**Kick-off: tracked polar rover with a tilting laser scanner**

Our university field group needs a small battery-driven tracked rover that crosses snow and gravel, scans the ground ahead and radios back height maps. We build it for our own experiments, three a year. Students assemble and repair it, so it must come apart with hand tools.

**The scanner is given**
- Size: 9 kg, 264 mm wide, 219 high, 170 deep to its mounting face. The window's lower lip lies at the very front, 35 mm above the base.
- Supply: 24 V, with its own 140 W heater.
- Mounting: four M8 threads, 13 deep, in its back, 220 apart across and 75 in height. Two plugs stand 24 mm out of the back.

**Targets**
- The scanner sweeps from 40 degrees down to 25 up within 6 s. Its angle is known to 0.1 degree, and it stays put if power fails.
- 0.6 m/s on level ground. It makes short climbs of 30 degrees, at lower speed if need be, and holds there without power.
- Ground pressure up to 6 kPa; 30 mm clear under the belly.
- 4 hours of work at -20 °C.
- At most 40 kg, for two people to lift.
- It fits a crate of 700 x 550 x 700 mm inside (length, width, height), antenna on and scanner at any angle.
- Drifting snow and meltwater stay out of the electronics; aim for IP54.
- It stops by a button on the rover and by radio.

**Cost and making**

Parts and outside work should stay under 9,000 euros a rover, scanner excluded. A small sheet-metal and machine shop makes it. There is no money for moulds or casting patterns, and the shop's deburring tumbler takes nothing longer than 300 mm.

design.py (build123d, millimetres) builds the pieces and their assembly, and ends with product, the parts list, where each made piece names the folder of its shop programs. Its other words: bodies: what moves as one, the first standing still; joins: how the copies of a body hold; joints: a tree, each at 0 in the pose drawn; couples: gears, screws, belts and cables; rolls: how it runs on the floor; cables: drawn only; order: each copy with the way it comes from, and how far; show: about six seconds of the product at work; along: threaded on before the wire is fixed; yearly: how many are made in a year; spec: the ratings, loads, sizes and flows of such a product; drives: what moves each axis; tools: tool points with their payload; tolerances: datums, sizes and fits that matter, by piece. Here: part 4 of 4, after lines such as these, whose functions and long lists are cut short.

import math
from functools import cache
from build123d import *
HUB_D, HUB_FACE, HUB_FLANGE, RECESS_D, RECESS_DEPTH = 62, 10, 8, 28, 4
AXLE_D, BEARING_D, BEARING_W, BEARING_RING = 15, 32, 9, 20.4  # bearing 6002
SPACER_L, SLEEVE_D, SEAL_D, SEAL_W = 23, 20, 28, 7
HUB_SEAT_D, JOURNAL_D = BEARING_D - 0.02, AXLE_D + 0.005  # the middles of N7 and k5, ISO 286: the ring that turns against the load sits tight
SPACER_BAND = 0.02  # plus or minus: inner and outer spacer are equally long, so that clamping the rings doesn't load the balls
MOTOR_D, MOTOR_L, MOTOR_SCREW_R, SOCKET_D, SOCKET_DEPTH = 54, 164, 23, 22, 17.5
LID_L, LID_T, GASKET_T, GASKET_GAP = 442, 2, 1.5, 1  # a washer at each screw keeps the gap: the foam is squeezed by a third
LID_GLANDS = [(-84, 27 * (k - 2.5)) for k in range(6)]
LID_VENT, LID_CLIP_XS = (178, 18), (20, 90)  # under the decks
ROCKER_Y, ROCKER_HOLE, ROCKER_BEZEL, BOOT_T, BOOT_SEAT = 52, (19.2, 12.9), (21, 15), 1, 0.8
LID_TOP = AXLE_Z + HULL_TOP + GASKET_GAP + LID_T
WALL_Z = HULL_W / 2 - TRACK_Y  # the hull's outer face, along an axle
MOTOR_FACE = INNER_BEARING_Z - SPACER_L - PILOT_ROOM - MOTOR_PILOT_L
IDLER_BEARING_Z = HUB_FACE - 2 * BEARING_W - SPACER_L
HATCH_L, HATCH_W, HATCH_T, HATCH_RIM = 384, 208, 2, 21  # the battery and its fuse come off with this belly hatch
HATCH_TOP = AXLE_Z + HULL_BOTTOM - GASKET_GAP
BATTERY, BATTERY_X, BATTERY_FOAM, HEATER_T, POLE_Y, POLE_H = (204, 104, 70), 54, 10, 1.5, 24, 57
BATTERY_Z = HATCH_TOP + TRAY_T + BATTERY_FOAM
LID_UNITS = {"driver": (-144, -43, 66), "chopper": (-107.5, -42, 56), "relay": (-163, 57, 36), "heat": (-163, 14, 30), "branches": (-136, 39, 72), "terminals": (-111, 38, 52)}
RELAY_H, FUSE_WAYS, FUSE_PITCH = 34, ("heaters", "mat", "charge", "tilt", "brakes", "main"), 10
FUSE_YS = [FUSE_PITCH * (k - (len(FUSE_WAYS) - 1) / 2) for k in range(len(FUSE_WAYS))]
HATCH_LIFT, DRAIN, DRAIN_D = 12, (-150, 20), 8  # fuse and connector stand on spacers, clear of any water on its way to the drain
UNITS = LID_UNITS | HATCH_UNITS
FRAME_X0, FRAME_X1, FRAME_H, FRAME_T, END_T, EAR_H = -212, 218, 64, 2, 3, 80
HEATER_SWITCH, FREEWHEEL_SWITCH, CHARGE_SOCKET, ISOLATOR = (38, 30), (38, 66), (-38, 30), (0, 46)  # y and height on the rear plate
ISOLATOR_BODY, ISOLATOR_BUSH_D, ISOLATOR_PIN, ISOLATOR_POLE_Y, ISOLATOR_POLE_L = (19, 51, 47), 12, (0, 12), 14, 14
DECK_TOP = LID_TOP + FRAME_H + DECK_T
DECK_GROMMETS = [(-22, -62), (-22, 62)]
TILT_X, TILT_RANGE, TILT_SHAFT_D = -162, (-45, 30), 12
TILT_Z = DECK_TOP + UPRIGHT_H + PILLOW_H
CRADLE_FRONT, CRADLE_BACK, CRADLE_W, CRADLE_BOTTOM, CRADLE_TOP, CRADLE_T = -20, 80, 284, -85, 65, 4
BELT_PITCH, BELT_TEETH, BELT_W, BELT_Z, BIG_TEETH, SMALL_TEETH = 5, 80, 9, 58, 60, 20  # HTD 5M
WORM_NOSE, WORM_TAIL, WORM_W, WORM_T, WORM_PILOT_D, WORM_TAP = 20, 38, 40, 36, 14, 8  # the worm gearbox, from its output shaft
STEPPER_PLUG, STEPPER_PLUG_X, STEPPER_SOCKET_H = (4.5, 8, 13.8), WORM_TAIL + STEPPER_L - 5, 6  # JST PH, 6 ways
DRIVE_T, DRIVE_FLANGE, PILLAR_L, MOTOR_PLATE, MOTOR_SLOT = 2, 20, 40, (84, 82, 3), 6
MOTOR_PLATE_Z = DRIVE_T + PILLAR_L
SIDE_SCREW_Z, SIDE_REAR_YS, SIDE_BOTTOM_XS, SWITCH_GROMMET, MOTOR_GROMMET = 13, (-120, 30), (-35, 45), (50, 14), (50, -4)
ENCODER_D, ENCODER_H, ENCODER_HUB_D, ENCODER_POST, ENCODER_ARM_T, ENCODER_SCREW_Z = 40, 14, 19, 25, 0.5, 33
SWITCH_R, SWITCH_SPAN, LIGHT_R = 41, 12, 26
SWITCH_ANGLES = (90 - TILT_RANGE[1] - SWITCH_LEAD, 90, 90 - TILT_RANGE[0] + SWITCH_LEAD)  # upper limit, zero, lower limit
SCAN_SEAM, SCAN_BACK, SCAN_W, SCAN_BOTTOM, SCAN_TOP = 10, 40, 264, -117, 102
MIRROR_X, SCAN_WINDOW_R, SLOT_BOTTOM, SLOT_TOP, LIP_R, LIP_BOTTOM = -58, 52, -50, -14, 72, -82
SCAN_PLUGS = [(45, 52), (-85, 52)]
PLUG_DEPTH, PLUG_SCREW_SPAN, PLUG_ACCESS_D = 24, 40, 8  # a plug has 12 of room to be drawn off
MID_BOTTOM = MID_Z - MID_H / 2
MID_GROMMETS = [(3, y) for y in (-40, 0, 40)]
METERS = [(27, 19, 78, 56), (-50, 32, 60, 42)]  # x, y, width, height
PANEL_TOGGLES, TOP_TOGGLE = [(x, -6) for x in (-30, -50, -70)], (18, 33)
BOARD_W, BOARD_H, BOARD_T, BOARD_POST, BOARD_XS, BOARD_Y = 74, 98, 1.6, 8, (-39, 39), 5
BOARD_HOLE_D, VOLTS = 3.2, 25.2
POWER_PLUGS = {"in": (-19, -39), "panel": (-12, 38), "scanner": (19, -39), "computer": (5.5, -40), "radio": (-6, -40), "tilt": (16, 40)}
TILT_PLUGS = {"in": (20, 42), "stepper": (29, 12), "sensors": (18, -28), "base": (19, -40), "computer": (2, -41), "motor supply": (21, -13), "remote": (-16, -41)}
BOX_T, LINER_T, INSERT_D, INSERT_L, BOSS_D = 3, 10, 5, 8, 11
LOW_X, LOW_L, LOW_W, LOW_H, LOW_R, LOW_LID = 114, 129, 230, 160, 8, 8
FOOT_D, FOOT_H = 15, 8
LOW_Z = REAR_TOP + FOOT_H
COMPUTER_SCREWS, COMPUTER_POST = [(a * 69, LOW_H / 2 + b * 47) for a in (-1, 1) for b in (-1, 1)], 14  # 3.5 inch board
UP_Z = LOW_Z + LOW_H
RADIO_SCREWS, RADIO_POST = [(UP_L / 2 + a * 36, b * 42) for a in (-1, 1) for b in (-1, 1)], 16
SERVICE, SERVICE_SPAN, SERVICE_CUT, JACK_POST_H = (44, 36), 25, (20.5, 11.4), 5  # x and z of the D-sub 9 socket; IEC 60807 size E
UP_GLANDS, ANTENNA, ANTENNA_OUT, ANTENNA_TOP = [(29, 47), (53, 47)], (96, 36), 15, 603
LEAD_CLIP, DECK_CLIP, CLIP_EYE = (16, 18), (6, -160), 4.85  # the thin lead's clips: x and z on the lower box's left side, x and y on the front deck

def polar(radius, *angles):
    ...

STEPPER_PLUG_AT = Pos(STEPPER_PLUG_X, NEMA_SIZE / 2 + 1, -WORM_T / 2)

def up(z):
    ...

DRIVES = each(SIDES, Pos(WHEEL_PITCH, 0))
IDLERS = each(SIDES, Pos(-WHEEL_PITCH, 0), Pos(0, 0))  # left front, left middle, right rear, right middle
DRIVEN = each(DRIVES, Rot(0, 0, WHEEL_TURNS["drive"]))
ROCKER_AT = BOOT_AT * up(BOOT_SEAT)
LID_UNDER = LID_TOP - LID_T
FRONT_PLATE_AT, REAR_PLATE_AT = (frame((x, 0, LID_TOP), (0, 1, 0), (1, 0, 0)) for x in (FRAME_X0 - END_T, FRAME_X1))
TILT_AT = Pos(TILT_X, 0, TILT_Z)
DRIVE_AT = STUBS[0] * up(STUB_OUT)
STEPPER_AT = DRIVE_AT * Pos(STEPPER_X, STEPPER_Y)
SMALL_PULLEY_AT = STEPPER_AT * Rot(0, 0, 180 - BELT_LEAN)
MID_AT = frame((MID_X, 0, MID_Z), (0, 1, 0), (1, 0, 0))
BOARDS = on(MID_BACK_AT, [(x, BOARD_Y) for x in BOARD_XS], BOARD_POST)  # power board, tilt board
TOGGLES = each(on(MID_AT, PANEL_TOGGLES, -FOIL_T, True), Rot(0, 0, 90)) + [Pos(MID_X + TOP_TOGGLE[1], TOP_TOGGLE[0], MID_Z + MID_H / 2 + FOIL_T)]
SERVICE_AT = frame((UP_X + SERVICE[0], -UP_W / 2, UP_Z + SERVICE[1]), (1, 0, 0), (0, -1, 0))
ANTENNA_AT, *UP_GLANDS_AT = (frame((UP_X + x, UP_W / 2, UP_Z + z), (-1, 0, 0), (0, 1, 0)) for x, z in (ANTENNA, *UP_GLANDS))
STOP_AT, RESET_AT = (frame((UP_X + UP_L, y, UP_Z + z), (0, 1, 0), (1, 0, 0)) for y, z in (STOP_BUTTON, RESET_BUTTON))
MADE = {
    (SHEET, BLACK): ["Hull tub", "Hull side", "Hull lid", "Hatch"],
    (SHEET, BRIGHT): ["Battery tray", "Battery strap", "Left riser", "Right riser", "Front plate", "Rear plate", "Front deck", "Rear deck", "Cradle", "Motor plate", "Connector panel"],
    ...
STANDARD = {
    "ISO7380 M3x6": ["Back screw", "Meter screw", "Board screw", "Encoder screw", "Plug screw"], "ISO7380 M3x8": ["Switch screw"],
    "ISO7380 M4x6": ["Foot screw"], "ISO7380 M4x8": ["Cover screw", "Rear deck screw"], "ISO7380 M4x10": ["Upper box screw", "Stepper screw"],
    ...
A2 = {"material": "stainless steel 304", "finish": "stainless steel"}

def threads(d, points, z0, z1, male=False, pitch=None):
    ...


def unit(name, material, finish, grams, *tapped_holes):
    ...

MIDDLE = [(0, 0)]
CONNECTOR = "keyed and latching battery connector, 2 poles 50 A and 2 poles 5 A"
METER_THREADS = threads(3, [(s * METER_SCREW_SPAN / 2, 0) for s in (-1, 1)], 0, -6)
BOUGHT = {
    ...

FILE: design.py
    **{name: unit(f"low-head self-clinching stud M{d}x{length}", "stainless steel 304", "stainless steel", grams, threads(d, MIDDLE, HATCH_T, length, True))
       for name, d, length, grams in (("Unit stud", 3, 8, 0.4), ("Hatch stud", 3, 20, 1), ("Tray stud", 3, 6, 0.3), ("Strap stud", 4, 8, 0.8))},
    "Axle seal": unit("lip seal 20x28x7, for -40 C", "rubber NBR", "black rubber", 4),
    "Motor pillar": unit("hexagon pillar M5 x 40, male and female", "stainless steel 303", "stainless steel", 21, threads(5, MIDDLE, 0, -12, True), threads(5, MIDDLE, PILLAR_L, PILLAR_L - 12)),
    "Optical switch": unit("slotted optical switch 5 V", "PC", "black plastic", 3),
    "Battery": unit("lithium-ion battery pack 7S7P 25.2 V 24.5 Ah with protection board, thermistor and charge lock-out below 0 C", "ABS", "#2f5fa8 plastic", 2800),
    "Battery heater": unit("silicone heater mat 24 V 25 W with 10 C thermostat and thermal fuse", "silicone", "#b5482a plastic", 45),
    "Battery socket": unit(CONNECTOR, "PC", "#8b9094 plastic", 25),
    "Battery plug": unit(CONNECTOR, "PC", "#8b9094 plastic", 25),
    "Brake chopper": unit("shunt regulator 31 V with brake resistor 3 ohm 50 W", "aluminium", "#b99a3c paint", 45),
    "Motor driver": unit("dual motor driver 34 V 2 x 30 A with encoder inputs, brake output, ramped stop input, serial and 0.5 s timeout", "aluminium", "#b5362a paint", 90),
    "Motor relay": unit("off-delay relay 24 V, 1.5 s, with a control input of 10 mA, a 40 A contact and a 5 A contact", "PA6", "black plastic", 55),
    "Heater relay": unit("relay 24 V coil, two changeover contacts 30 V 10 A, with suppressor diode", "PA6", "black plastic", 40),
    "Isolator": unit("toggle circuit breaker 32 V 30 A, reset by hand, IP67, with potted leads", "PA6", "#c0281e plastic", 75, threads(ISOLATOR_BUSH_D, MIDDLE, 0, 11, True, 1)),
    "Isolator nut": unit("panel nut M12x1", "brass", "nickel", 2, threads(ISOLATOR_BUSH_D, MIDDLE, 0, 3, False, 1)),
    "Main fuse": unit("bolt-down fuse 40 A in its covered holder", "PA6", "black plastic", 30),
    "Branch fuses": unit("six-way blade fuse block with self-resetting breakers 10 A, 5 A, 5 A and 3 A and two fuses 2 A", "PA6", "black plastic", 60),
    "Terminal block": unit("three-pole distribution terminal block 40 A", "PA6", "#2d7d74 plastic", 45),
    "Stop button": unit("latching emergency stop button 22 mm, 24 V 3 A, IP65", "PA6", "#c0281e plastic", 45, threads(22, MIDDLE, 0, -14, True, 1)),
    "Stop button nut": unit("panel nut M22x1", "brass", "nickel", 6, threads(22, MIDDLE, 0, 4, False, 1)),
    "Reset button": unit("push button 16 mm, 24 V 3 A, IP65", "PA6", "#2f5fa8 plastic", 8, threads(16, MIDDLE, 0, -11, True, 1)),
    "Heater switch": unit("latching push switch 16 mm, 28 V 3 A, IP67, with potted lead", "brass", "nickel", 15, threads(16, MIDDLE, 0, -11, True, 1)),
    "Freewheel switch": unit("latching push switch 16 mm, two changeover contacts 28 V 3 A, IP67, with potted lead", "brass", "nickel", 15, threads(16, MIDDLE, 0, -11, True, 1)),
    "Button nut": unit("panel nut M16x1", "brass", "nickel", 3, threads(16, MIDDLE, 0, 3, False, 1)),
    "Charge socket": unit("keyed charging socket 16 mm, 3 poles, 5 A, IP67, with cap and potted lead", "brass", "nickel", 15, threads(16, MIDDLE, 0, -11, True, 1)),
    "Charge socket nut": unit("panel nut M16x1", "brass", "nickel", 3, threads(16, MIDDLE, 0, 3, False, 1)),
    "Hull gland nut": unit("gland locknut M16x1.5", "PA6", "black plastic", 2, threads(16, MIDDLE, 0, 4, False, 1.5)),
    "Box gland nut": unit("gland locknut M12x1.5", "PA6", "black plastic", 1, threads(12, MIDDLE, 0, 4, False, 1.5)),
    "Deck grommet": unit("grommet for a 22 hole in 3 mm", "rubber EPDM", "black rubber", 2),
    "Box grommet": unit("grommet for a 22 hole in 1.5 mm", "rubber EPDM", "black rubber", 2),
    "Switch grommet": unit("grommet for a 10 hole in 2 mm", "rubber EPDM", "black rubber", 1),
    "Motor grommet": unit("grommet for a 10 hole in 2 mm", "rubber EPDM", "black rubber", 1),
    "Voltmeter": unit("panel voltmeter 30 V", "PC", "#c9cccb plastic", 60, METER_THREADS),
    "Voltmeter face": unit("panel voltmeter 30 V", "acrylic", "#dfe3e4 plastic", 10),
    "Ammeter": unit("panel ammeter 5 A", "PC", "#3b3634 plastic", 45, METER_THREADS),
    "Ammeter face": unit("panel ammeter 5 A", "acrylic", "#b7c0ca plastic", 6),
    "Toggle switch": unit("sealed miniature toggle switch 28 V 5 A, IP67", "brass", "nickel", 5, threads(6, MIDDLE, -2, 5, True, 0.75)),
    "Toggle nut": unit("panel nut M6x0.75", "brass", "nickel", 0.3, threads(6, MIDDLE, 0, 1.6, False, 0.75)),
    "Box foot": unit("rubber mount 15 x 8, M4 stud and thread", "rubber NR", "#b9bcbf plastic", 6, threads(4, MIDDLE, 0, 5), threads(4, MIDDLE, FOOT_H, FOOT_H + 7, True)),
    "Computer": unit("3.5 inch single-board computer 9-36 V 15 W with heat sink, flash drive, RS-232 and RS-422", "FR4", "green plastic", 380),
    "Radio": unit("2.4 GHz radio bridge board 12 V 4 W with RS-232 port", "FR4", "green plastic", 90),
    "Service socket": unit("D-sub 9 socket, sealed, IP67", "steel", "nickel", 7),
    "Jack post": unit("D-sub jack post M3", "brass", "nickel", 1, threads(3, MIDDLE, 0, -8, True), threads(3, MIDDLE, JACK_POST_H, 0.5)),
    "Service plug": unit("D-sub 9 plug, moulded, with screw flange", "PVC", "black plastic", 8),
    "Antenna socket": unit("SMA bulkhead socket", "brass", "brass", 4, threads(6.35, MIDDLE, -BOX_T, 8, True, 0.7)),
    "Antenna nut": unit("SMA nut 1/4-36", "brass", "brass", 0.4, threads(6.35, MIDDLE, 0, 2, False, 0.7)),
    "Antenna": unit("whip antenna 2.4 GHz with SMA elbow", "TPE", "black plastic", 22, threads(6.35, MIDDLE, 2, 9, False, 0.7)),
    "Cable clip": unit("self-adhesive cable clip", "PA6", "white plastic", 1),
}


def some(name, *numbers):
    return [f"{name}-{n}" for n in numbers]


def span(name, first, last):
    return some(name, *range(first, last + 1))


def joined(copies, to, how):
    return [[copy, to, how] for copy in copies]


def put(copies, way=None, travel=40):
    step = {"put": [copies] if isinstance(copies, str) else copies}
    return {**step, "from": list(way), "travel": travel} if way else step


def led(copies, *moves):
    """A step with several straight moves, from the place outward."""
    return {"put": [copies] if isinstance(copies, str) else copies, "path": [list(move) for move in moves]}


def group(name, *group_steps):
    return {"group": name, "steps": list(group_steps)}


ABOVE, BELOW, LEFT, RIGHT, FRONT, REAR = (0, 0, 1), (0, 0, -1), (0, -1, 0), (0, 1, 0), (-1, 0, 0), (1, 0, 0)
OUTWARD, INWARD = {1: LEFT, 2: RIGHT}, {1: RIGHT, 2: LEFT}  # by side: 1 left, 2 right
DRIVE_NAMES, IDLER_NAMES = ("left track", "right track"), ("left front wheel", "left middle wheel", "right rear wheel", "right middle wheel")
WHEELS = some("Drive wheel", 1, 2) + span("Idler wheel", 1, 4)
STUDS_IN_LID, STUDS_IN_HATCH = span("Unit stud", 1, 12), span("Hatch stud", 1, 4) + span("Tray stud", 1, 4) + span("Strap stud", 1, 4)
LID_CLIPS = span("Cable clip", 7, 12)
SCANNER_PARTS = ["Scanner housing-1", "Scanner window-1", "Scanner back-1", "Scanner works-1", "Scanner cartridge-1", *some("Scanner plug", 1, 2)]


def bearing(n):
    return [f"Bearing inner-{n}", f"Bearing outer-{n}"]


def on_wheel(m):
    return [*span("Wheel sleeve", 3 * m - 2, 3 * m), *span("Wheel screw", 3 * m - 2, 3 * m), f"Wheel plug-{m}"]


def wheel_steps(wheel, m, out):
    """The m-th wheel gets its sleeves on the bench and is screwed to its hub."""
    return [group(f"wheel {m}", put(wheel), put(span("Wheel sleeve", 3 * m - 2, 3 * m), out)), put(f"@wheel {m}", out, 70), put(span("Wheel screw", 3 * m - 2, 3 * m), out), put(f"Wheel plug-{m}", out)]


def drive_steps(n):
    """Side n: the cartridge is built on the bench and slid into the hull; hub and wheel follow."""
    out, back = OUTWARD[n], INWARD[n]
    return [
        group(f"axle {n}", put(f"Drive axle-{n}"), put(bearing(2 * n - 1), out, 80), put(f"Inner spacer-{n}", out, 70), put(f"Outer spacer-{n}", out, 70), put(bearing(2 * n), out, 50), put(f"Seal sleeve-{n}", out, 40)),
        group(f"cartridge {n}", put(f"Bearing housing-{n}"), put(f"Axle seal-{n}", back, 80), put(f"@axle {n}", back, 100), put(f"Outer spacer-{6 + n}", back, 30),
              put([f"Gearmotor-{n}", f"Gearmotor shaft-{n}"], back, 30), put(span("Gearmotor screw", 4 * n - 3, 4 * n), out, 90), put(f"Hub key-{n}", DRIVEN[n - 1].x_axis.direction, 40)),
        put(f"@cartridge {n}", out, 200), put(span("Housing screw", 4 * n - 3, 4 * n), out, 70), put(f"Drive hub-{n}", out), put(f"End washer-{n}", out), put(f"End screw-{n}", out),
        *wheel_steps(f"Drive wheel-{n}", n, out),
    ]


def idler_steps(n):
    """Odd wheels ride on the sliding axles at the ends, even ones on the fixed axles in the middle."""
    side, m = (n + 1) // 2, n + 2
    out, s = OUTWARD[side], INWARD[side][1]
    if n % 2:
        axle = [group(f"sliding axle {side}", put(f"Tension axle-{side}"), put(f"Slot seal-{side}", INWARD[side])), put(f"@sliding axle {side}", out), led(f"Tension block-{side}", (40 * s, 40 * s, 0), (0, 0, 90)),
                *[put(span(name, 2 * side - 1, 2 * side), (-s, 0, 0), 45) for name in ("Jack seal", "Jack screw")]]
    else:
        axle = [put(f"Idler axle-{side}", out), led(f"Axle washer-{side}", (0, 40 * s, 0), (0, 0, 90)), led(f"Axle bolt-{side}", (0, 60 * s, 0), (0, 0, 90))]
    return [
        *axle, group(f"hub {n}", put(f"Idler hub-{n}"), put(bearing(2 * m - 1), out, 50), put(f"Outer spacer-{m}", out), put(f"Inner spacer-{m}", out), put(bearing(2 * m), out), put(f"Axle seal-{m}", INWARD[side])),
        put(f"@hub {n}", out, 60), put(f"Tension washer-{side}" if n % 2 else f"End washer-{2 + side}", out), put(f"Tension screw-{side}" if n % 2 else f"End screw-{2 + side}", out, 90),
        *wheel_steps(f"Idler wheel-{n}", m, out),
    ]


def riser_steps(n, riser):
    out, back = OUTWARD[n], INWARD[n]
    return [
        group(f"riser {n}", put(riser), led(span("Deck nut", 2 * n - 1, 2 * n), (0, 0, -5), (0, 30 * back[1], 0)), put(span("Rail nut", 2 * n - 1, 2 * n), back),
              put(span("Corner angle", 2 * n - 1, 2 * n), back, 60), put(span("Corner screw", 4 * n - 3, 4 * n), out)),
        put(f"@riser {n}", ABOVE), put(span("Riser screw", 4 * n - 3, 4 * n), ABOVE, 100),
    ]


def upright_steps(n, upright):
    return [put(upright), put(some("Nut bar", n, n + 2), FRONT, 110), put(span("Upright dowel", 2 * n - 1, 2 * n), BELOW), put(span("Upright dowel", 2 * n + 3, 2 * n + 4), ABOVE)]


ORDER = [
    # The nuts are pressed into the loose pieces, whose open sides take the press's anvil; then the sides are TIG welded outside, and the axles' seats are cut.
    put("Hull tub-1"), put(span("Hatch nut", 1, 14), ABOVE, 110), *[led(span("Lid nut", a, b), (0, 0, -6), (x, 0, 0), (0, 0, 30)) for a, b, x in ((9, 11, 30), (12, 14, -30))],
    *[step for n in (1, 2) for step in (group(f"side {n}", put(f"Hull side-{n}"), put(span("Lid nut", 4 * n - 3, 4 * n), BELOW, 100)), put(f"@side {n}", OUTWARD[n]))],
    put(["Main switch-1", "Switch boot-1"], (-1, 0, 1)), *[step for n in (1, 2, 3, 4) for step in idler_steps(n)], *drive_steps(1), *drive_steps(2),
    # A track is endless: it is laid round two wheels
    {"put": some("Track", 1, 2), "in_place": "wound"},
    group("lid", put("Hull lid-1"), put(STUDS_IN_LID, ABOVE), put(span("Hull gland", 1, 6), ABOVE), put(span("Hull gland nut", 1, 6), BELOW), put(["Vent plug-4", *LID_CLIPS], ABOVE),
          put(["Motor driver-1", "Brake chopper-1", "Motor relay-1", "Heater relay-1", "Branch fuses-1", "Terminal block-1"], BELOW), put(span("Unit nut", 1, 12), BELOW, 50)),
    put("Lid gasket-1", ABOVE), put(span("Gasket washer", 1, 14), ABOVE), put("@lid", ABOVE), put(span("Lid screw", 1, 6), ABOVE),
    *riser_steps(1, "Left riser-1"), *riser_steps(2, "Right riser-1"),
    put("Front plate-1", FRONT, 70), put(span("End plate screw", 1, 4), FRONT, 70),
    group("rear plate", put("Rear plate-1"), put(["Heater switch-1", "Freewheel switch-1", "Charge socket-1"], REAR, 50), put([*some("Button nut", 1, 3), "Charge socket nut-1"], FRONT, 50),
          put("Isolator-1", FRONT, 60), put("Isolator nut-1", REAR, 50)),
    put("@rear plate", REAR, 100), put(span("End plate screw", 5, 8), REAR, 70),
    *[step for n in (1, 2) for step in (group(f"rail {n}", put(f"Deck rail-{n}"), put(some("Rear deck nut", 2 * n - 1, 2 * n), BELOW, 60)), put(f"@rail {n}", ABOVE, 60), put(span("Rail bolt", 2 * n - 1, 2 * n), OUTWARD[n], 100))],
    group("left upright", *upright_steps(1, "Left upright-1"), put(span("Pillar nut", 1, 6), LEFT)),
    group("right upright", *upright_steps(2, "Right upright-1")),
    group("front deck", put("Front deck-1"), put([*some("Deck grommet", 1, 2), "Cable clip-6"], ABOVE), put("Deck beam-1", BELOW), put("@left upright", ABOVE), put("@right upright", ABOVE),
          put(some("Upright screw", 1, 2) + some("Beam screw", 1, 2), BELOW)),
    put("@front deck", ABOVE, 70), put(span("Deck screw", 1, 4), ABOVE, 140),
    group("cradle", put("Cradle-1"), put(some("Cable clip", 3, 4), FRONT, 110), put("Left stub shaft-1", LEFT), put("Right stub shaft-1", RIGHT), *[led(span("Stub screw", 4 * n - 3, 4 * n), (0, 20 * INWARD[n][1], 0), (-50, 0, 0)) for n in (1, 2)],
          put(SCANNER_PARTS + ["Scanner mirror-1"], FRONT, 120), put(some("Scanner spacer", 2, 4), BELOW, 110), put(some("Scanner spacer", 1, 3), BELOW), put(span("Scanner screw", 1, 4), REAR, 60),
          *[put([f"Pillow block-{n}", f"Pillow insert-{n}", f"Pillow ring-{n}"], OUTWARD[n], 100) for n in (1, 2)], put(some("Pillow set screw", 1, 2), ABOVE)),
    put("@cradle", ABOVE, 120), put(span("Pillow screw", 1, 4), ABOVE, 130),
    group("drive plate", put("Drive plate-1"), put(span("Switch nut", 1, 6) + some("Encoder post", 1, 2), RIGHT), put(["Shaft wiper-1", "Switch grommet-1", "Motor grommet-1"], LEFT),
          led(some("Cover nut", 1, 2), (-4, 0, 0), (0, -20, 0)), led(some("Cover nut", 3, 4), (0, 0, 4), (0, -20, 0))),
    put("@drive plate", LEFT, 80), put(span("Motor pillar", 1, 4), LEFT, 80),
    group("stops", put("Stop block-1"), put(some("Stop pad", 1, 2), LEFT)), put("@stops", LEFT, 70), put(some("Stop screw", 1, 2), LEFT, 70),
    put("Cam spacer-1", LEFT, 80), led("Tilt key-1", (-5, 0, 0), (0, -70, 0)), put("Tilt cam-1", LEFT, 70), put("Hub set screw-3", FRONT, 60),
    *[led(f"Optical switch-{k + 1}", (14 * x, 0, 14 * z), (0, -70, 0)) for k, (x, z) in enumerate(polar(1, *SWITCH_ANGLES))], put(span("Switch screw", 1, 6), LEFT, 70),
    put(["Tilt encoder-1", "Tilt encoder hub-1"], LEFT, 50), put(some("Encoder screw", 1, 2), LEFT, 50), put("Encoder set screw-1", FRONT, 60), put("Cover seal-1", LEFT, 70),
    group("stepper", put(["Tilt stepper-1", "Tilt stepper shaft-1"]), put("Motor plate-1", LEFT), put(span("Stepper screw", 1, 4), LEFT), put("Small pulley-1", LEFT), put("Hub set screw-1", SMALL_PULLEY_AT.x_axis.direction, 60)),
    put("@stepper", LEFT, 120), put(span("Pillar washer", 1, 4), LEFT), put(span("Pillar screw", 1, 4), LEFT), led("Stepper plug-1", (0, 0, 10), (0, -60, 0)),
    put("Tilt key-2", FRONT, 60), put("Large pulley-1", LEFT), put("Hub set screw-2", FRONT, 60),
    {"put": ["Tilt belt-1"], "in_place": "wound"},  # endless: it slips over the pulleys with the motor plate raised in its slots
    put("Side housing-1", LEFT, 80), put(some("Cover screw", 1, 2), REAR), put(some("Cover screw", 3, 4), BELOW), put("Vent plug-1", LEFT),
    group("middle back", put("Middle back-1"), put(span("Board post", 1, 8), REAR), *[led(span("Back nut", 2 * n - 1, 2 * n), (0, 4 * INWARD[n][1], 0), (-90, 0, 0)) for n in (1, 2)], put("Foil back-1", REAR),
          put(span("Box grommet", 1, 3), BELOW), put(span("Box rod", 1, 4), BELOW), put(span("Rod nut", 13, 14), ABOVE, 130), led(span("Rod nut", 15, 16), (0, 0, 12), (-90, 0, 0)),
          put(span("Rod nut", 9, 12), BELOW, 90), put(span("Rod nut", 5, 8), BELOW), put(["Power board-1", "Tilt board-1"], FRONT, 100), put(span("Board screw", 1, 8), FRONT, 100),
          put("Hood floor seal-1", ABOVE, 130), *[put(copies, OUTWARD[n]) for n in (1, 2) for copies in (f"Hood side seal-{n}", span("Hood washer", 2 * n - 1, 2 * n))], put("Hood top seal-1", ABOVE)),
    group("hood", put("Middle box-1"), put("Foil wrap-1", FRONT, 100), put(["Voltmeter-1", "Voltmeter face-1"], FRONT), put(["Ammeter-1", "Ammeter face-1"], FRONT), put(span("Meter screw", 1, 4), REAR, 100),
          put(span("Toggle switch", 1, 3), REAR, 120), put("Toggle switch-4", BELOW, 140), put(span("Toggle nut", 1, 3), FRONT), put("Toggle nut-4", ABOVE), put(some("Middle liner", 1, 2), REAR, 80), put("Vent plug-2", RIGHT)),
    group("computer", put("Lower lid-1"), put("Lower gasket-1", FRONT), put("Lower lid liner-1", FRONT), put("Computer-1", FRONT), put(span("Tapping screw", 1, 4), FRONT)),
    group("panel", put("Connector panel-1"), put("Panel gasket-1", REAR), put(some("Box grommet", 4, 5), FRONT)),
    group("upper lid", put("Upper lid-1"), put("Upper gasket-1", BELOW), put("Upper liner-2", BELOW)),
    group("upper box", put("Upper box-1"), put(span("Box insert", 17, 24), ABOVE), put("Upper liner-1", ABOVE, 80), put("Radio-1", ABOVE, 70), put(span("Tapping screw", 11, 14), ABOVE, 70),
          put("Service socket-1", LEFT), put(some("Jack post", 1, 2), LEFT), led(some("Jack nut", 1, 2), (0, 16, 0), (0, 0, 50)), put(some("Box gland", 1, 2), RIGHT), led(some("Box gland nut", 1, 2), (0, -16, 0), (0, 0, 50)),
          led("Antenna socket-1", (0, -18, 0), (0, 0, 50)), put("Antenna nut-1", RIGHT), put(["Stop button-1", "Reset button-1"], REAR, 50), led("Stop button nut-1", (-38, 0, 0), (0, 0, 50)), led("Button nut-2", (-20, 0, 0), (0, 0, 50)),
          put("@upper lid", ABOVE), put(span("Upper box screw", 5, 12), ABOVE)),
    group("rear boxes", put("Lower box-1"), put(span("Box insert", 1, 4), BELOW), put(span("Box insert", 5, 8), ABOVE), put(span("Box insert", 9, 16), REAR), put(span("Box foot", 1, 4), BELOW),
          *[led(f"Lower floor liner-{n}", (0, 0, z), (130, 0, 0)) for n, z in ((1, 16), (2, -16))], *[led(f"Lower side liner-{n}", (0, 16 * INWARD[n][1], 0), (130, 0, 0)) for n in (1, 2)],
          put("@panel", FRONT), put(span("Tapping screw", 5, 10), FRONT), put("@computer", REAR, 60), put(span("Lower lid screw", 1, 8), REAR), put("Vent plug-3", RIGHT),
          put("@upper box", ABOVE), put(span("Upper box screw", 1, 4), ABOVE, 90), put("Antenna-1", RIGHT), put("Service plug-1", LEFT), put(some("Plug screw", 1, 2), LEFT), put(some("Cable clip", 1, 2), RIGHT), put("Cable clip-5", LEFT)),
    group("rear deck", put("Rear deck-1"), put("Blue sheet-1", ABOVE), put("Sheet screw-1", ABOVE), put("Sheet nut-1", BELOW),
          put("@middle back", ABOVE), put(span("Rod nut", 1, 4), BELOW, 50), put("@rear boxes", ABOVE), put(span("Foot screw", 1, 4), BELOW, 50)),
    put("@rear deck", ABOVE, 60), put(span("Rear deck screw", 1, 4), ABOVE, 60),
    put("@hood", ABOVE, 130), *[put(span("Back screw", 2 * n - 1, 2 * n), OUTWARD[n], 200) for n in (1, 2)],  # once the leads are plugged into the boards
    group("battery", put("Battery-1"), put("Battery heater-1", ABOVE), put("Battery pad-1", BELOW), put("Battery pad-2", ABOVE), put("Battery side foam-1", LEFT), put("Battery side foam-2", RIGHT), put("Battery end foam-1", FRONT), put("Battery end foam-2", REAR)),
    group("hatch", put("Hatch-1"), put([*STUDS_IN_HATCH, "Drain valve-1"], BELOW), put(span("Unit spacer", 1, 4), ABOVE),
          put(["Battery tray-1", "Main fuse-1"], ABOVE), put(["Battery socket-1", "Battery plug-1"], ABOVE), put(span("Unit nut", 13, 20), ABOVE),
          put("@battery", ABOVE), put(some("Battery strap", 1, 2), ABOVE, 100), put(span("Strap nut", 1, 4), ABOVE, 100), put("Hatch gasket-1", ABOVE, 100), put(span("Gasket washer", 15, 28), ABOVE, 100)),
    put("@hatch", BELOW, 130), put(span("Hatch screw", 1, 14), BELOW, 50),  # last, with the rover on a stand
]

def course(corners, radius, body="frame"):
    """A cable's points along straight runs between corners, bent as widely as the runs and the radius allow."""
    corners = [Vector(c) for c in corners]
    runs = [b - a for a, b in zip(corners, corners[1:])]
    ways = [run.normalized() for run in runs]
    reach = [0, *(math.tan(math.radians(a.get_angle(b)) / 2) for a, b in zip(ways, ways[1:])), 0]
    room = [run.length / max(a + b, 1e-9) for run, a, b in zip(runs, reach, reach[1:])]
    marks = [(corners[0], ways[0])]
    for k in range(1, len(runs)):
        back = reach[k] * min(radius, room[k - 1], room[k])
        marks += [(corners[k] - ways[k - 1] * back, ways[k - 1]), (corners[k] + ways[k] * back, ways[k])]
    marks.append((corners[-1], ways[-1]))
    kept = [mark for mark, following in zip(marks, marks[1:]) if (mark[0] - following[0]).length > 0.5] + marks[-1:]
    return [[body, list(point), list(way)] for point, way in kept]


def cable(d, colour, *corners, radius=60):
    return {"d": d, "finish": f"{colour} rubber", "through": course(corners, radius)}


def spot(place, x=0, y=0, z=0):
    return tuple((place * Pos(x, y, z)).position)


def to_plug(board, plugs, name, rise, aside=0):
    """The last two corners of a lead that ends on a board's plug."""
    x, y = plugs[name]
    return spot(BOARDS[board], x + aside, y, BOARD_T + rise), spot(BOARDS[board], x + aside, y, BOARD_T)


def power(name, rise=24, aside=0):
    return to_plug(0, POWER_PLUGS, name, rise, aside)


def tilt_board(name, rise=24):
    return to_plug(1, TILT_PLUGS, name, rise)


def into_middle(k, dx, dy, top):
    """Up through a grommet in the middle box's floor."""
    x, y = MID_GROMMETS[k]
    return [(x + dx, y + dy, z) for z in (MID_BOTTOM - 32, MID_BOTTOM + 3, top)]


def terminal(name, dx, dy, height):
    x, y, _ = UNITS[name]
    return x + dx, y + dy, LID_UNDER - height if name in LID_UNITS else HATCH_TOP + HATCH_LIFT + height


def arch(d, colour, a, b, height):
    """A lead between two terminals under the lid."""
    return cable(d, colour, a, (*a[:2], height), (*b[:2], height), b)


def to_gland(start, height, gland, dy=0):
    """From a terminal under the lid down to a height, and up through a gland."""
    x, y = LID_GLANDS[gland]
    return start, (*start[:2], height), *((x, y + dy, z) for z in (height, 129, 164, 180))


def battery_lead(dy, *onward):
    """From the battery plug in a fold that lets the hatch down by 140, so that a hand reaches the plug."""
    x, y, z = terminal("socket", -40, dy, 10)
    return (x, y, z), (-158 - dy, y, z), (-158 - dy, 64 + dy, z - 6), (onward[0][0], 64 + dy, z + 14), *onward


def to_rear_plate(gland, dy, item, depth, rise=0):
    """From above a gland down onto the lid, through two clips and up to the back of a switch or socket."""
    (x, y), (run_y, height) = LID_GLANDS[gland], item
    run_y, run_z, end = run_y + dy, LID_TOP + CLIP_EYE, spot(REAR_PLATE_AT, run_y, height + rise, -depth)
    last = LID_CLIP_XS[1] + 48
    return (x + 44, y + dy, 180), (x + 72, run_y, run_z), (last, run_y, run_z), (last, *end[1:]), end


def to_computer(y, socket_y, z=300):
    """Inside the lower box, in a fold that lets the lid and the computer come out by 130."""
    return (134, y, z), (134, y, 390), (172, socket_y, 390), (172, socket_y, SOCKET_HEIGHT), (SOCKET_X, socket_y, SOCKET_HEIGHT)


def through_deck(grommet, dx, dy, height):
    x, y = DECK_GROMMETS[grommet]
    return [(x + dx, y + dy, z) for z in (180, DECK_TOP - 6, height)]


def scanner_cable(d, colour, plug, aside, *corners):
    """It drops through a clip inside the cradle and lies on the deck in a loose loop that takes up the tilt."""
    y, z = SCAN_PLUGS[plug]
    plug_x, clip_x = SCAN_BACK + PLUG_DEPTH / 2, CRADLE_BACK - CRADLE_T - CLIP_EYE
    drop = [spot(TILT_AT, x, y + aside, height) for x, height in ((plug_x, z - 34), (plug_x, -5), (clip_x, -45), (clip_x, CRADLE_BOTTOM))]
    return {"d": d, "finish": f"{colour} rubber", "through": course(drop, 60, "cradle") + course(corners, 60)}


RED, DARK, PALE = "#9c1f28", "black", "#8b9094"
MOTOR_PLUGS = [[spot(drive, 0, 27, MOTOR_FACE + z - MOTOR_L) for z in (23, 7)] for drive in DRIVES]
SOCKET_X, SOCKET_HEIGHT = LOW_X + LOW_L + GASKET_GAP - COMPUTER_POST - 15, LOW_Z + 44
GLAND_Z, CLIP_Y, PORT_Z = UP_Z + UP_GLANDS[0][1], LOW_W / 2 + 5, UP_Z + RADIO_POST + 14
SWITCH_LEADS = polar(SWITCH_R + 1, *SWITCH_ANGLES)

POLE_X, POLE_Z, MAT_Z = BATTERY_X - BATTERY[0] / 2, BATTERY_Z + POLE_H, BATTERY_Z + BATTERY[2] + HEATER_T / 2
PLUS, SWITCHED, MINUS = ([terminal("terminals", dx, dy, 16) for dx in (-8, 0, 8)] for dy in (-14, 0, 14))
DRIVER_POWER, DRIVER_SIGNAL = ([terminal("driver", dx, dy, 18) for dy in range(-24, 25, 8)] for dx in (-20, 20))
BREAKER_IN, BREAKER_OUT = ({way: terminal("branches", dx, dy, 18) for way, dy in zip(FUSE_WAYS, FUSE_YS)} for dx in (8, -8))
RELAY_IN, RELAY_OUT, RELAY_BRAKES, RELAY_CONTROL = (terminal("relay", dx, dy, RELAY_H) for dy in (-8, 8) for dx in (8, -8))
HEAT_SCANNER, HEAT_IN, HEAT_COIL, HEAT_MAT, HEAT_CHARGER, HEAT_RETURN = (terminal("heat", dx, dy, RELAY_H) for dx in (8, -8) for dy in (-7, 0, 7))
BUTTON_DEPTH, POLE_DEPTH = 18 - END_T, ISOLATOR_BODY[2] + ISOLATOR_POLE_L
STEPPER_LEAD = STEPPER_AT * up(MOTOR_PLATE_Z) * STEPPER_PLUG_AT
LEAD_X, LEAD_Y, DECK_LEAD_Z = LOW_X + LEAD_CLIP[0], -LOW_W / 2 - CLIP_EYE, DECK_TOP + CLIP_EYE
METER_POSTS = [spot(MID_AT, x + 8, y, 24.5) for x, y, _, _ in METERS]

# Rails, all on silicone wire:
#   Battery, 21 to 29.4 V -> 40 A fuse -> battery plug -> isolator -> terminal block; 4 mm2. The isolator, in the rear plate, cuts every branch; it trips at 30 A, ahead of the fuse, and is reset from outside.
#   Motor rail: terminal block -> 40 A off-delay relay -> motor driver -> two gear motors (6 A each, 10 A peak); 4 mm2, motor leads 1.5 mm2.
#   Brake chopper: across the driver's supply, behind the relay. From 31 V it takes up to 10 A, when the relay is open or the pack refuses charge; the drivers bear 34 and 35 V.
#   Switched rail: terminal block -> 5 A breaker -> main switch -> terminal block; it feeds the power board (2.5 A, 1.5 mm2), the brakes (0.5 A), the heater relay's coil and the stop loop.
#   Tilt motor: motor rail -> 3 A breaker -> tilt board, whose stepper driver is set to 0.7 A a phase.
#   Stop loop, 30 mA: switched rail -> 0.5 A fuse on the tilt board -> thin lead -> stop button -> reset button, or the latch relay's own contact -> latch relay's coil;
#     from there -> watchdog relay -> freewheel switch -> the driver's stop input and the off-delay relay's control input.
#     On a break the tilt stops and the driver ramps the tracks down in 1.3 s at most; after 1.5 s the relay cuts motors and brakes, whatever the driver does. The computer stays on.
#     Only the stop button drops the latch and needs the reset button. The watchdog relay closes again when the heartbeat returns, and the rover waits for a new command.
#   Track brakes: switched rail -> 2 A fuse -> the off-delay relay's second contact -> the driver's brake output -> freewheel switch -> both coils.
#     Pressed, the freewheel switch opens the stop loop and feeds the coils straight from the fuse, so that the rover can be pushed.
#   Heaters: terminal block -> 10 A breaker -> heater relay, which pulls only while main switch and heater switch are both on. Each heater has its thermostat.
#     First contact -> scanner's heater (7.2 A at most, 1 mm2). Second contact -> 2 A fuse -> battery plug -> battery's mat (1.3 A at most); at rest it joins the mat to the charge socket's third pole.
#   Charging, from a charger of 29.4 V and 4 A: socket -> 5 A breaker -> terminal block. The charger's plug bridges plus to the third pole, so with the main switch off the mat runs alone;
#     it warms the pack from -20 to 0 C in about half an hour, and the pack's protection then lets the charge in.
#   Power board: master toggle -> ammeter -> four fuses: scanner (regulated 24 V, 1 A), computer (0.6 A), radio (12 V, 0.35 A), each with its toggle, and the tilt board's logic.
#   Tilt board: 5 V 0.2 A for the controller, the RS-232 transceiver, the watchdog relay, the tilt encoder and the three optical switches; 3.3 V for the inclinometer.
# Signals: track encoders -> motor driver -> 5 V serial -> tilt board -> RS-232 -> computer; tilt encoder -> SSI -> tilt board; scanner -> RS-422 -> computer -> Ethernet -> radio -> antenna.
#   Remote stop: the operator's heartbeat -> radio -> RS-232 in the thin lead -> tilt board, which drops its watchdog relay when the beat ends. It senses the latch and the motor rail, and clears all commands when either falls.
# A cable of several cores ends at the first of its terminals; the cores that part there are not drawn
# Glands are drawn open; tightened, they grip and seal, with a two-hole insert where two leads pass. At the grommets the leads are tied and bedded in putty
# Plugs are crimped on after the leads are threaded, the Ethernet lead's too.
CABLES = [
    # On the hatch
    cable(4, RED, (POLE_X - 4, POLE_Y, POLE_Z), (-74, POLE_Y, POLE_Z), (-92, 46, 92), terminal("fuse", 0, 11, 18)),  # battery to fuse
    cable(4, RED, terminal("fuse", 0, -11, 18), (-92, 24, 86), (-82, -20, 86), terminal("socket", 10, 10, 18)),  # fuse to socket
    cable(4, DARK, (POLE_X - 4, -POLE_Y, POLE_Z), (-74, -POLE_Y, POLE_Z), (-82, -40, 92), terminal("socket", 10, -10, 18)),  # battery to socket
    cable(3, DARK, (POLE_X, 0, MAT_Z), (-70, 0, MAT_Z), (-70, -12, 98), (-82, -30, 88), terminal("socket", 10, 0, 18)),  # heater mat, two cores
    cable(4, RED, *battery_lead(6, (-104, 15.7, 92), *to_gland(PLUS[0], 92, 3, 2.2)[2:]), *to_rear_plate(3, 2.2, ISOLATOR, POLE_DEPTH, ISOLATOR_POLE_Y)),  # plus, to the isolator
    cable(4, DARK, *battery_lead(-6, (-114, 15, 48), (-114, 15, 84), (*MINUS[0][:2], 84), MINUS[0])),  # minus
    cable(3, DARK, *battery_lead(0, *((BREAKER_OUT["mat"][0], 4, z) for z in (62, 88)), (*BREAKER_OUT["mat"][:2], 88), BREAKER_OUT["mat"])),  # the mat's two cores
    # Under the lid
    arch(4, RED, PLUS[1], RELAY_IN, 88), arch(4, RED, RELAY_OUT, DRIVER_POWER[4], 76), arch(4, DARK, MINUS[1], DRIVER_POWER[3], 82),
    arch(4.5, DARK, DRIVER_POWER[2], terminal("chopper", 0, -16, 18), 102),  # brake chopper, two cores
    arch(3, RED, PLUS[2], BREAKER_IN["heaters"], 106), arch(2.5, RED, DRIVER_POWER[5], BREAKER_IN["tilt"], 94), arch(2, RED, SWITCHED[1], BREAKER_IN["brakes"], 108),  # to the breakers and fuses
    arch(2.5, RED, PLUS[0], BREAKER_IN["main"], 107), arch(2.5, RED, BREAKER_IN["heaters"], BREAKER_IN["charge"], 92),  # plus to the switched rail's breaker, and from the heaters' breaker on to the charging breaker
    arch(2, RED, BREAKER_OUT["brakes"], RELAY_BRAKES, 95), arch(3, DARK, RELAY_CONTROL, DRIVER_SIGNAL[6], 72),  # the brakes' feed; on to the driver, with the stop loop and the relay's minus
    arch(2.5, RED, BREAKER_OUT["heaters"], HEAT_IN, 93), arch(2, RED, HEAT_MAT, BREAKER_IN["mat"], 84), arch(2, RED, BREAKER_OUT["charge"], HEAT_CHARGER, 90),  # heater relay: feed, mat, third core of the charging lead
    arch(2, DARK, MINUS[2], HEAT_RETURN, 76),  # minus of the heater relay's coil
    *[cable(2.5, RED, spot(ROCKER_AT, dx, 0, -15), (-221, ROCKER_Y + dx, 109), (-206, 76 + dx, 117), (-178, 77 + dx, 114), (end[0] - 16, 77 + dx, 97), (*end[:2], 97), end) for dx, end in ((2, BREAKER_OUT["main"]), (-2, SWITCHED[0]))],  # main switch
    cable(6, DARK, MOTOR_PLUGS[0][0], (202, 67, 125), (160, 73, 124), (-56, 73, 124), (-66, 73, 92), (-140, -4, 96), (*DRIVER_POWER[6][:2], 98), DRIVER_POWER[6]),  # left motor and brake, four cores
    cable(4, PALE, MOTOR_PLUGS[0][1], (202, 83, 122), (160, 80, 114), (-60, 80, 112), (-70, 70, 84), (*DRIVER_SIGNAL[5][:2], 84), DRIVER_SIGNAL[5]),  # left encoder
    cable(6, DARK, MOTOR_PLUGS[1][0], (-202, -67, 126), (-140, -92, 126), (-140, -98, 88), (*DRIVER_POWER[0][:2], 88), DRIVER_POWER[0]),  # right motor and brake, four cores
    cable(4, PALE, MOTOR_PLUGS[1][1], (-202, -83, 120), (-160, -88, 118), (-140, -80, 98), (*DRIVER_SIGNAL[0][:2], 98), DRIVER_SIGNAL[0]),  # right encoder
    # Out of the hull
    cable(4, RED, *to_gland(PLUS[0], 100, 3, -2.2), *to_rear_plate(3, -2.2, ISOLATOR, POLE_DEPTH, -ISOLATOR_POLE_Y)),  # plus, from the isolator
    cable(5.5, DARK, *to_gland(BREAKER_OUT["charge"], 98, 2), *to_rear_plate(2, 0, CHARGE_SOCKET, BUTTON_DEPTH)),  # charging socket, three cores
    cable(3.5, DARK, *to_gland(HEAT_COIL, 80, 4, -2.4), *to_rear_plate(4, -2.4, HEATER_SWITCH, BUTTON_DEPTH)),  # heater switch, two cores
    cable(4.5, PALE, *to_gland(DRIVER_SIGNAL[4], 104, 4, 2.2), *to_rear_plate(4, 2.2, FREEWHEEL_SWITCH, BUTTON_DEPTH)),  # freewheel switch, five cores
    cable(5, DARK, *to_gland(BREAKER_OUT["tilt"], 79, 1), *through_deck(0, -5, 0, 250), *into_middle(0, -3, -4, 352), *tilt_board("motor supply", 30)),  # tilt motor's supply and stop loop, four cores
    *[cable(3.5, colour, *to_gland(start, 102, 5, dy), *through_deck(1, 0, dy, 232), (-16, 106 + 2 * dy, 236), (4, 104 + 2 * dy, 272), *into_middle(2, -3, dy, 350), *power("in", aside=-dy))
      for colour, start, dy in ((RED, SWITCHED[2], 2), (DARK, MINUS[2], -2))],  # feed of the power board
    cable(4, PALE, *to_gland(DRIVER_SIGNAL[2], 96, 0, 2.4), *through_deck(0, 0, 4, 240), *into_middle(1, 0, -5, 348), *tilt_board("base")),  # motor driver's serial line
    # Upper box: the thin lead has six cores, three for the stop loop and three for RS-232. Two clips keep it away from the track.
    cable(3, DARK, *tilt_board("remote")[::-1], *into_middle(1, -5, 0, 350)[::-1], (-12, -60, 256), (-22, -105, 228), *((DECK_CLIP[0] + dx, DECK_CLIP[1], DECK_LEAD_Z) for dx in (-24, 18)),
          (42, -163, 220), (68, -160, 246), (100, -138, 254), *((LEAD_X, LEAD_Y, z) for z in (254, 270, 310)), (133, -119, 352), (149, -119, 385), (157, -119, 418), (169, -116, 450), spot(SERVICE_AT, z=14)),
    cable(3, DARK, spot(SERVICE_AT, z=-8), (169, -34, 452), (169, -34, PORT_Z - 4)),  # socket to radio
    cable(3, RED, spot(SERVICE_AT, 5, 0, -8), (174, -62, 452), (200, -20, 462), (200, 40, 458), spot(STOP_AT, z=-38)),  # socket to stop button
    cable(3, RED, spot(STOP_AT, -5, 0, -38), (208, 35, 458), (208, 0, 458), spot(RESET_AT, z=-18)),  # stop button to reset button
    cable(2, DARK, spot(ANTENNA_AT, z=-12), (221, 60, 450), (208, 52, 448), (205, 0, 450), (205, 0, PORT_Z - 6)),  # coaxial lead
    # Middle box: one loom of twelve cores, in a fold that lets the hood rise by 200, goes on from meter to meter and to the toggles
    cable(6, DARK, *power("panel", 36)[::-1], (26, 58, 352), (26, -42, 352), (28, -42, 415), METER_POSTS[1]),
    cable(4, DARK, spot(MID_AT, METERS[1][0] - 8, METERS[1][1], 24.5), (24, -58, 415), (24, 35, 402), METER_POSTS[0]),
    cable(3, DARK, spot(MID_AT, METERS[0][0] - 8, METERS[0][1], 24.5), (15.5, 19, 402), spot(TOGGLES[3], z=-18)),
    *[cable(2.5, DARK, spot(place, z=-18), (14 + 3 * k, x, 377), (14 + 3 * k, -42, 415), METER_POSTS[1]) for k, (place, (x, _)) in enumerate(zip(TOGGLES, PANEL_TOGGLES))],
    cable(3, RED, *power("tilt", 20)[::-1], *tilt_board("in", 20)),
    # Scanner: supply, heater and data
    scanner_cable(5, RED, 1, -2.6, (-48, -126, 211), (-14, -132, 211), (-2, -84, 240), *into_middle(0, -4, 3, 364), *power("scanner", 30)),
    scanner_cable(4.5, DARK, 1, 2.6, (-52, -116, 211), (-22, -116, 211), (-17, -94, 232), *through_deck(0, 5, 0, 232)[::-1], *to_gland(HEAT_SCANNER, 88, 0, -2.2)[::-1]),
    scanner_cable(6, DARK, 0, 0, (-44, 124, 213), (4, 128, 216), (16, 92, 258), (84, 84, 256), (86, 14, 300), (109, 14, 300), *to_computer(14, 24)),
    # Tilt unit: the stepper's four cores; switches and encoder
    cable(4, RED, spot(STEPPER_LEAD, 0, STEPPER_PLUG[1]), spot(STEPPER_LEAD, 0, 30), *(spot(DRIVE_AT, *MOTOR_GROMMET, z) for z in (MOTOR_PLATE_Z - WORM_T / 2, -16)), (-98, -182, 325), (-94, -166, 208),
          (-30, -140, 208), (8, -96, 232), *into_middle(0, 3, -3, 376), *tilt_board("stepper")),
    cable(4, DARK, spot(DRIVE_AT, *SWITCH_LEADS[0], 5), spot(DRIVE_AT, *SWITCH_LEADS[0], 18), spot(DRIVE_AT, *SWITCH_GROMMET, 18), spot(DRIVE_AT, *SWITCH_GROMMET, -16), (-90, -186, 345), (-86, -174, 208),
          (-28, -148, 208), (12, -100, 226), *into_middle(0, 4, 4, 362), *tilt_board("sensors")),
    *[cable(2, DARK, *(spot(DRIVE_AT, *p, z) for p, z in ((a, 5), (a, 14), (b, 14), (b, 5)))) for a, b in zip(SWITCH_LEADS, SWITCH_LEADS[1:])],  # from switch to switch
    cable(3, PALE, *(spot(DRIVE_AT, *polar(r, SWITCH_ANGLES[0])[0], z) for r, z in ((ENCODER_D / 2, 33), (SWITCH_R + 1, 33), (SWITCH_R + 1, 5)))),  # the encoder joins the switches' lead
    # Computer and radio
    cable(4, RED, *power("computer")[::-1], *into_middle(1, 0, 5, 350)[::-1], (86, 6, 294), (100, 6, 303), *to_computer(6, 0, 303)),
    cable(4, DARK, *tilt_board("computer")[::-1], *into_middle(1, 5, 0, 348)[::-1], (50, -30, 280), (90, -42, 300), *to_computer(-42, -48)),
    *[cable(2.5, colour, *power("radio", aside=dx)[::-1], *into_middle(2, 4, dx, 350)[::-1], (26, 100 + dx, 254), (70, 126 + dx, 249), (128 + dx, 122, 251), (164 + dx, CLIP_Y, 300), (164 + dx, CLIP_Y, 385), (154 + dx, 126, 430),
            (154 + dx, 126, GLAND_Z), (154 + dx, 111, GLAND_Z), (154 + dx, 62, GLAND_Z), (169 + dx, 29, GLAND_Z), (169 + dx, 29, PORT_Z)) for colour, dx in ((RED, 1.4), (DARK, -1.4))],  # radio's supply
    cable(5, PALE, *to_computer(9, 48, 295)[::-1], (109, 9, 295), (92, 9, 295), (92, 70, 252), (92, 132, 251), (160, 130, 252), (186, CLIP_Y, 285), (186, CLIP_Y, 375), (178, 130, 420),
          (178, 130, GLAND_Z), (178, 111, GLAND_Z), (178, 62, GLAND_Z), (191, 29, GLAND_Z), (191, 29, PORT_Z)),  # Ethernet
]

product = {
    "name": "Tracked polar rover with a tilting laser scanner",
    "yearly": 3,
    "pieces": {
        **{name: {"folder": name.lower().replace(" ", "_"), "material": material, "finish": finish} for (material, finish), names in MADE.items() for name in names},
        **{name: {"bought": size, **(A2 if size.startswith(("ISO", "ROD", "TAP", "CLINCH M5")) else {})} for size, names in STANDARD.items() for name in names},
        **BOUGHT,
    },
    "bodies": {
        "frame": ["Hull tub-1"],
        **{body: [*(f"{name}-{n}" for name in ("Drive wheel", "Drive hub", "Drive axle", "Hub key", "Seal sleeve", "Inner spacer", "Gearmotor shaft", "End washer", "End screw")),
                  *some("Bearing inner", 2 * n - 1, 2 * n), *on_wheel(n)] for n, body in enumerate(DRIVE_NAMES, 1)},
        **{body: [f"Idler wheel-{m - 2}", f"Idler hub-{m - 2}", f"Outer spacer-{m}", *some("Bearing outer", 2 * m - 1, 2 * m), f"Axle seal-{m}", *on_wheel(m)] for m, body in enumerate(IDLER_NAMES, 3)},
        "cradle": ["Cradle-1", "Left stub shaft-1", "Right stub shaft-1", *span("Stub screw", 1, 8), *SCANNER_PARTS, *span("Scanner spacer", 1, 4), *span("Scanner screw", 1, 4),
                   *some("Pillow ring", 1, 2), *some("Pillow set screw", 1, 2), "Large pulley-1", *some("Tilt key", 1, 2), "Cam spacer-1", "Tilt cam-1", "Tilt encoder hub-1", "Encoder set screw-1", *some("Cable clip", 3, 4), *some("Hub set screw", 2, 3)],
        "tilt motor": ["Tilt stepper shaft-1", "Small pulley-1", "Hub set screw-1"],
        "mirror": ["Scanner mirror-1"],
    },
    # The bearings are tight on the drive axles and in the idler hubs. Their sliding seats, h6 on the fixed axles and H7 in the housings, are drawn at the nominal size
    # Screws in metal without a lock nut get locking compound; the bearing housings' flanges and the screws through the hull are bedded in sealant. Neither is drawn
    "joins": [
        *joined(some("Hull side", 1, 2), "Hull tub-1", "weld"),
        *joined(span("Lid nut", 1, 4), "Hull side-1", "press"), *joined(span("Lid nut", 5, 8), "Hull side-2", "press"), *joined(span("Lid nut", 9, 14) + span("Hatch nut", 1, 14), "Hull tub-1", "press"),
        *joined(STUDS_IN_LID, "Hull lid-1", "press"), *joined(STUDS_IN_HATCH, "Hatch-1", "press"), ["Hatch gasket-1", "Hatch-1", "glue"], *joined(span("Gasket washer", 15, 28), "Hatch-1", "glue"), ["Main switch-1", "Hull tub-1", "snap"],
        *[join for n in (1, 2) for join in joined(some("Bearing inner", 2 * n - 1, 2 * n), f"Drive axle-{n}", "press") + joined([f"Axle seal-{n}"], f"Bearing housing-{n}", "press")],
        *[join for m in (3, 4, 5, 6) for join in joined([*some("Bearing outer", 2 * m - 1, 2 * m), f"Axle seal-{m}"], f"Idler hub-{m - 2}", "press")],
        *[join for m, wheel in enumerate(WHEELS, 1) for join in joined([*span("Wheel sleeve", 3 * m - 2, 3 * m), f"Wheel plug-{m}"], wheel, "press")],
        *[[f"Vent plug-{n}", box, "press"] for n, box in enumerate(("Side housing-1", "Middle box-1", "Lower box-1", "Hull lid-1"), 1)], ["Drain valve-1", "Hatch-1", "press"],
        *[[f"Upright dowel-{k + 1}", held, "press"] for k in range(8) for held in (f"Nut bar-{k // 2 + 1}", ("Left upright-1", "Right upright-1")[k // 2 % 2])],
        *joined(span("Pillar nut", 1, 6), "Left upright-1", "crimp"),  # set from outside; the fold that they form behind the wall is not drawn
        ["Stepper plug-1", "Tilt stepper-1", "press"], ["Cover seal-1", "Drive plate-1", "glue"],
        *joined(["Battery heater-1", "Battery pad-1", *some("Battery side foam", 1, 2), *some("Battery end foam", 1, 2)], "Battery-1", "glue"), ["Battery pad-2", "Battery heater-1", "glue"],
        *joined(some("Deck nut", 1, 2) + some("Rail nut", 1, 2), "Left riser-1", "press"), *joined(some("Deck nut", 3, 4) + some("Rail nut", 3, 4), "Right riser-1", "press"),
        *joined(some("Rear deck nut", 1, 2), "Deck rail-1", "press"), *joined(some("Rear deck nut", 3, 4), "Deck rail-2", "press"),
        *joined(span("Switch nut", 1, 6) + span("Cover nut", 1, 4) + some("Encoder post", 1, 2), "Drive plate-1", "press"), *joined(some("Stop pad", 1, 2), "Stop block-1", "glue"), ["Shaft wiper-1", "Drive plate-1", "glue"],
        *joined(some("Cable clip", 3, 4), "Cradle-1", "glue"), *joined(LID_CLIPS, "Hull lid-1", "glue"), ["Cable clip-6", "Front deck-1", "glue"], ["Blue sheet-1", "Rear deck-1", "glue"],
        *joined(["Foil wrap-1", *some("Middle liner", 1, 2)], "Middle box-1", "glue"), *joined(span("Board post", 1, 8) + span("Back nut", 1, 4), "Middle back-1", "press"),
        *joined(["Foil back-1", "Hood top seal-1", "Hood floor seal-1", *some("Hood side seal", 1, 2), *span("Hood washer", 1, 4)], "Middle back-1", "glue"),
        *joined(span("Box insert", 1, 16), "Lower box-1", "press"), *joined(span("Box insert", 17, 24), "Upper box-1", "press"),
        *joined(some("Lower floor liner", 1, 2) + some("Lower side liner", 1, 2) + some("Cable clip", 1, 2, 5), "Lower box-1", "glue"),
        ["Lower lid liner-1", "Lower lid-1", "glue"], ["Upper liner-1", "Upper box-1", "glue"], ["Upper liner-2", "Upper lid-1", "glue"],
        ["Lower gasket-1", "Lower lid-1", "glue"], ["Upper gasket-1", "Upper lid-1", "glue"], ["Panel gasket-1", "Connector panel-1", "glue"],
    ],
    "joints": [
        *[{"name": name, "type": "hinge", "on": "frame", "moves": name, "at": list(place.position), "axis": [0, -1, 0]} for name, place in zip(DRIVE_NAMES + IDLER_NAMES, DRIVES + IDLERS)],
        {"name": "tilt", "type": "hinge", "on": "frame", "moves": "cradle", "at": [TILT_X, 0, TILT_Z], "axis": [0, 1, 0], "range": list(TILT_RANGE)},
        {"name": "tilt motor", "type": "hinge", "on": "frame", "moves": "tilt motor", "at": list(STEPPER_AT.position), "axis": [0, 1, 0]},
        {"name": "mirror", "type": "hinge", "on": "cradle", "moves": "mirror", "at": [TILT_X + MIRROR_X, 0, TILT_Z], "axis": [0, 0, 1]},
    ],
    "couples": [
        *[{"follows": name, "drive": DRIVE_NAMES[k // 2], "ratio": 1, "between": [f"Idler wheel-{k + 1}", f"Drive wheel-{k // 2 + 1}"], "belt": f"Track-{k // 2 + 1}"} for k, name in enumerate(IDLER_NAMES)],
        {"follows": "tilt motor", "drive": "tilt", "ratio": BIG_TEETH / SMALL_TEETH, "between": ["Small pulley-1", "Large pulley-1"], "belt": "Tilt belt-1"},
    ],
    # Tracks: 0.19 N m x 50 x 0.72 at 4750 rpm, limited to 12 N m by the driver. Tilt, at half the motor's current: 0.11 N m at 500 rpm, 0.2 at a stand, x 50 x 0.3 x 3 x 0.95.
    # Brakes: 0.2 N m x 50 = 10 N m a track, where a 30 degree slope asks 7. The tilt axis is 2.1 N m nose-heavy; its worm (lead angle 3.5 degrees) holds it without current, and the gearbox bears 15 N m there.
    # The tail lifts at 1.2 m/s2 down a 30 degree slope; every stop is ramped at 0.6 m/s2. Only a loss of power closes the brakes at once, so the controller limits the speed by its inclinometer:
    # full speed up to 10 degrees, falling evenly to 0.15 m/s at 30. Locked tracks then lift the tail by 1.3 degrees there, of the 5.8 that would tip it.
    # The mirror's figures are an estimate.
    "drives": [
        *[{"joint": name, "by": [f"Gearmotor-{n}", f"Gearmotor shaft-{n}"], "rated": 6.8, "peak": 12, "speed": 570, "brake": True} for n, name in enumerate(DRIVE_NAMES, 1)],
        {"joint": "tilt", "by": ["Tilt stepper-1", "Tilt stepper shaft-1"], "rated": 4.5, "peak": 7, "speed": 20},
        {"joint": "mirror", "by": ["Scanner works-1", "Scanner mirror-1"], "rated": 0.02, "peak": 0.05, "speed": 27000},
    ],
    "tools": [{"on": "Scanner window-1", "at": [TILT_X + MIRROR_X, 0, TILT_Z + (SLOT_TOP + SLOT_BOTTOM) / 2], "payload_kg": 0}],  # the scanner is the payload
    "rolls": {"along": [-1, 0, 0], "wheels": [[name, f"Drive wheel-{n}"] for n, name in enumerate(DRIVE_NAMES, 1)]},
    # Each nut bar is held in its upright by two M8 screws, and their dowel holes are drilled and reamed through both in one pass.
    "tolerances": {
        "together": [["Nut bar", "Left upright"], ["Nut bar", "Right upright"]],
        "Idler hub": {"features": [{"at": [HUB_SEAT_D / 2, 0, (IDLER_BEARING_Z + HUB_FACE) / 2], "size": "JS7"}]},
        "Drive axle": {"features": [{"at": [JOURNAL_D / 2, 0, WALL_Z], "size": "js5"}]},
        **{name: {"datums": [[r, 0, 0]], "features": [{"at": [r, 0, SPACER_L], "place": SPACER_BAND}]}
           for name, r in (("Inner spacer", SLEEVE_D / 2 - 1), ("Outer spacer", BEARING_D / 2 - 1))},
    },
    "cables": CABLES,
    "order": ORDER,
    "show": [
        {"move": {"roll": 400, "tilt": -15, "mirror": 720}, "seconds": 2},
        {"move": {"tilt": TILT_RANGE[0], "mirror": 1080}, "seconds": 1},
        {"move": {"tilt": TILT_RANGE[1], "mirror": 2160}, "seconds": 2.5, "steady": True},
        {"move": {"roll": 700, "tilt": 0, "mirror": 2880}, "seconds": 1.5},
    ],
    # Mean power at -20 C: electronics 52 W, heaters 47 W, tracks and brakes 92 W for the third of the time that it isn't standing to scan. 4 h take 84% of the pack's 617 Wh.
    "spec": {"grams": 32000, "volts": VOLTS, "watts": 130, "run_hours": 4, "hot": {"Battery heater-1": 30},
             "loads": [{"joint": name, "newton_metres": 12} for name in DRIVE_NAMES] + [{"joint": "tilt", "newton_metres": 7}]},
}
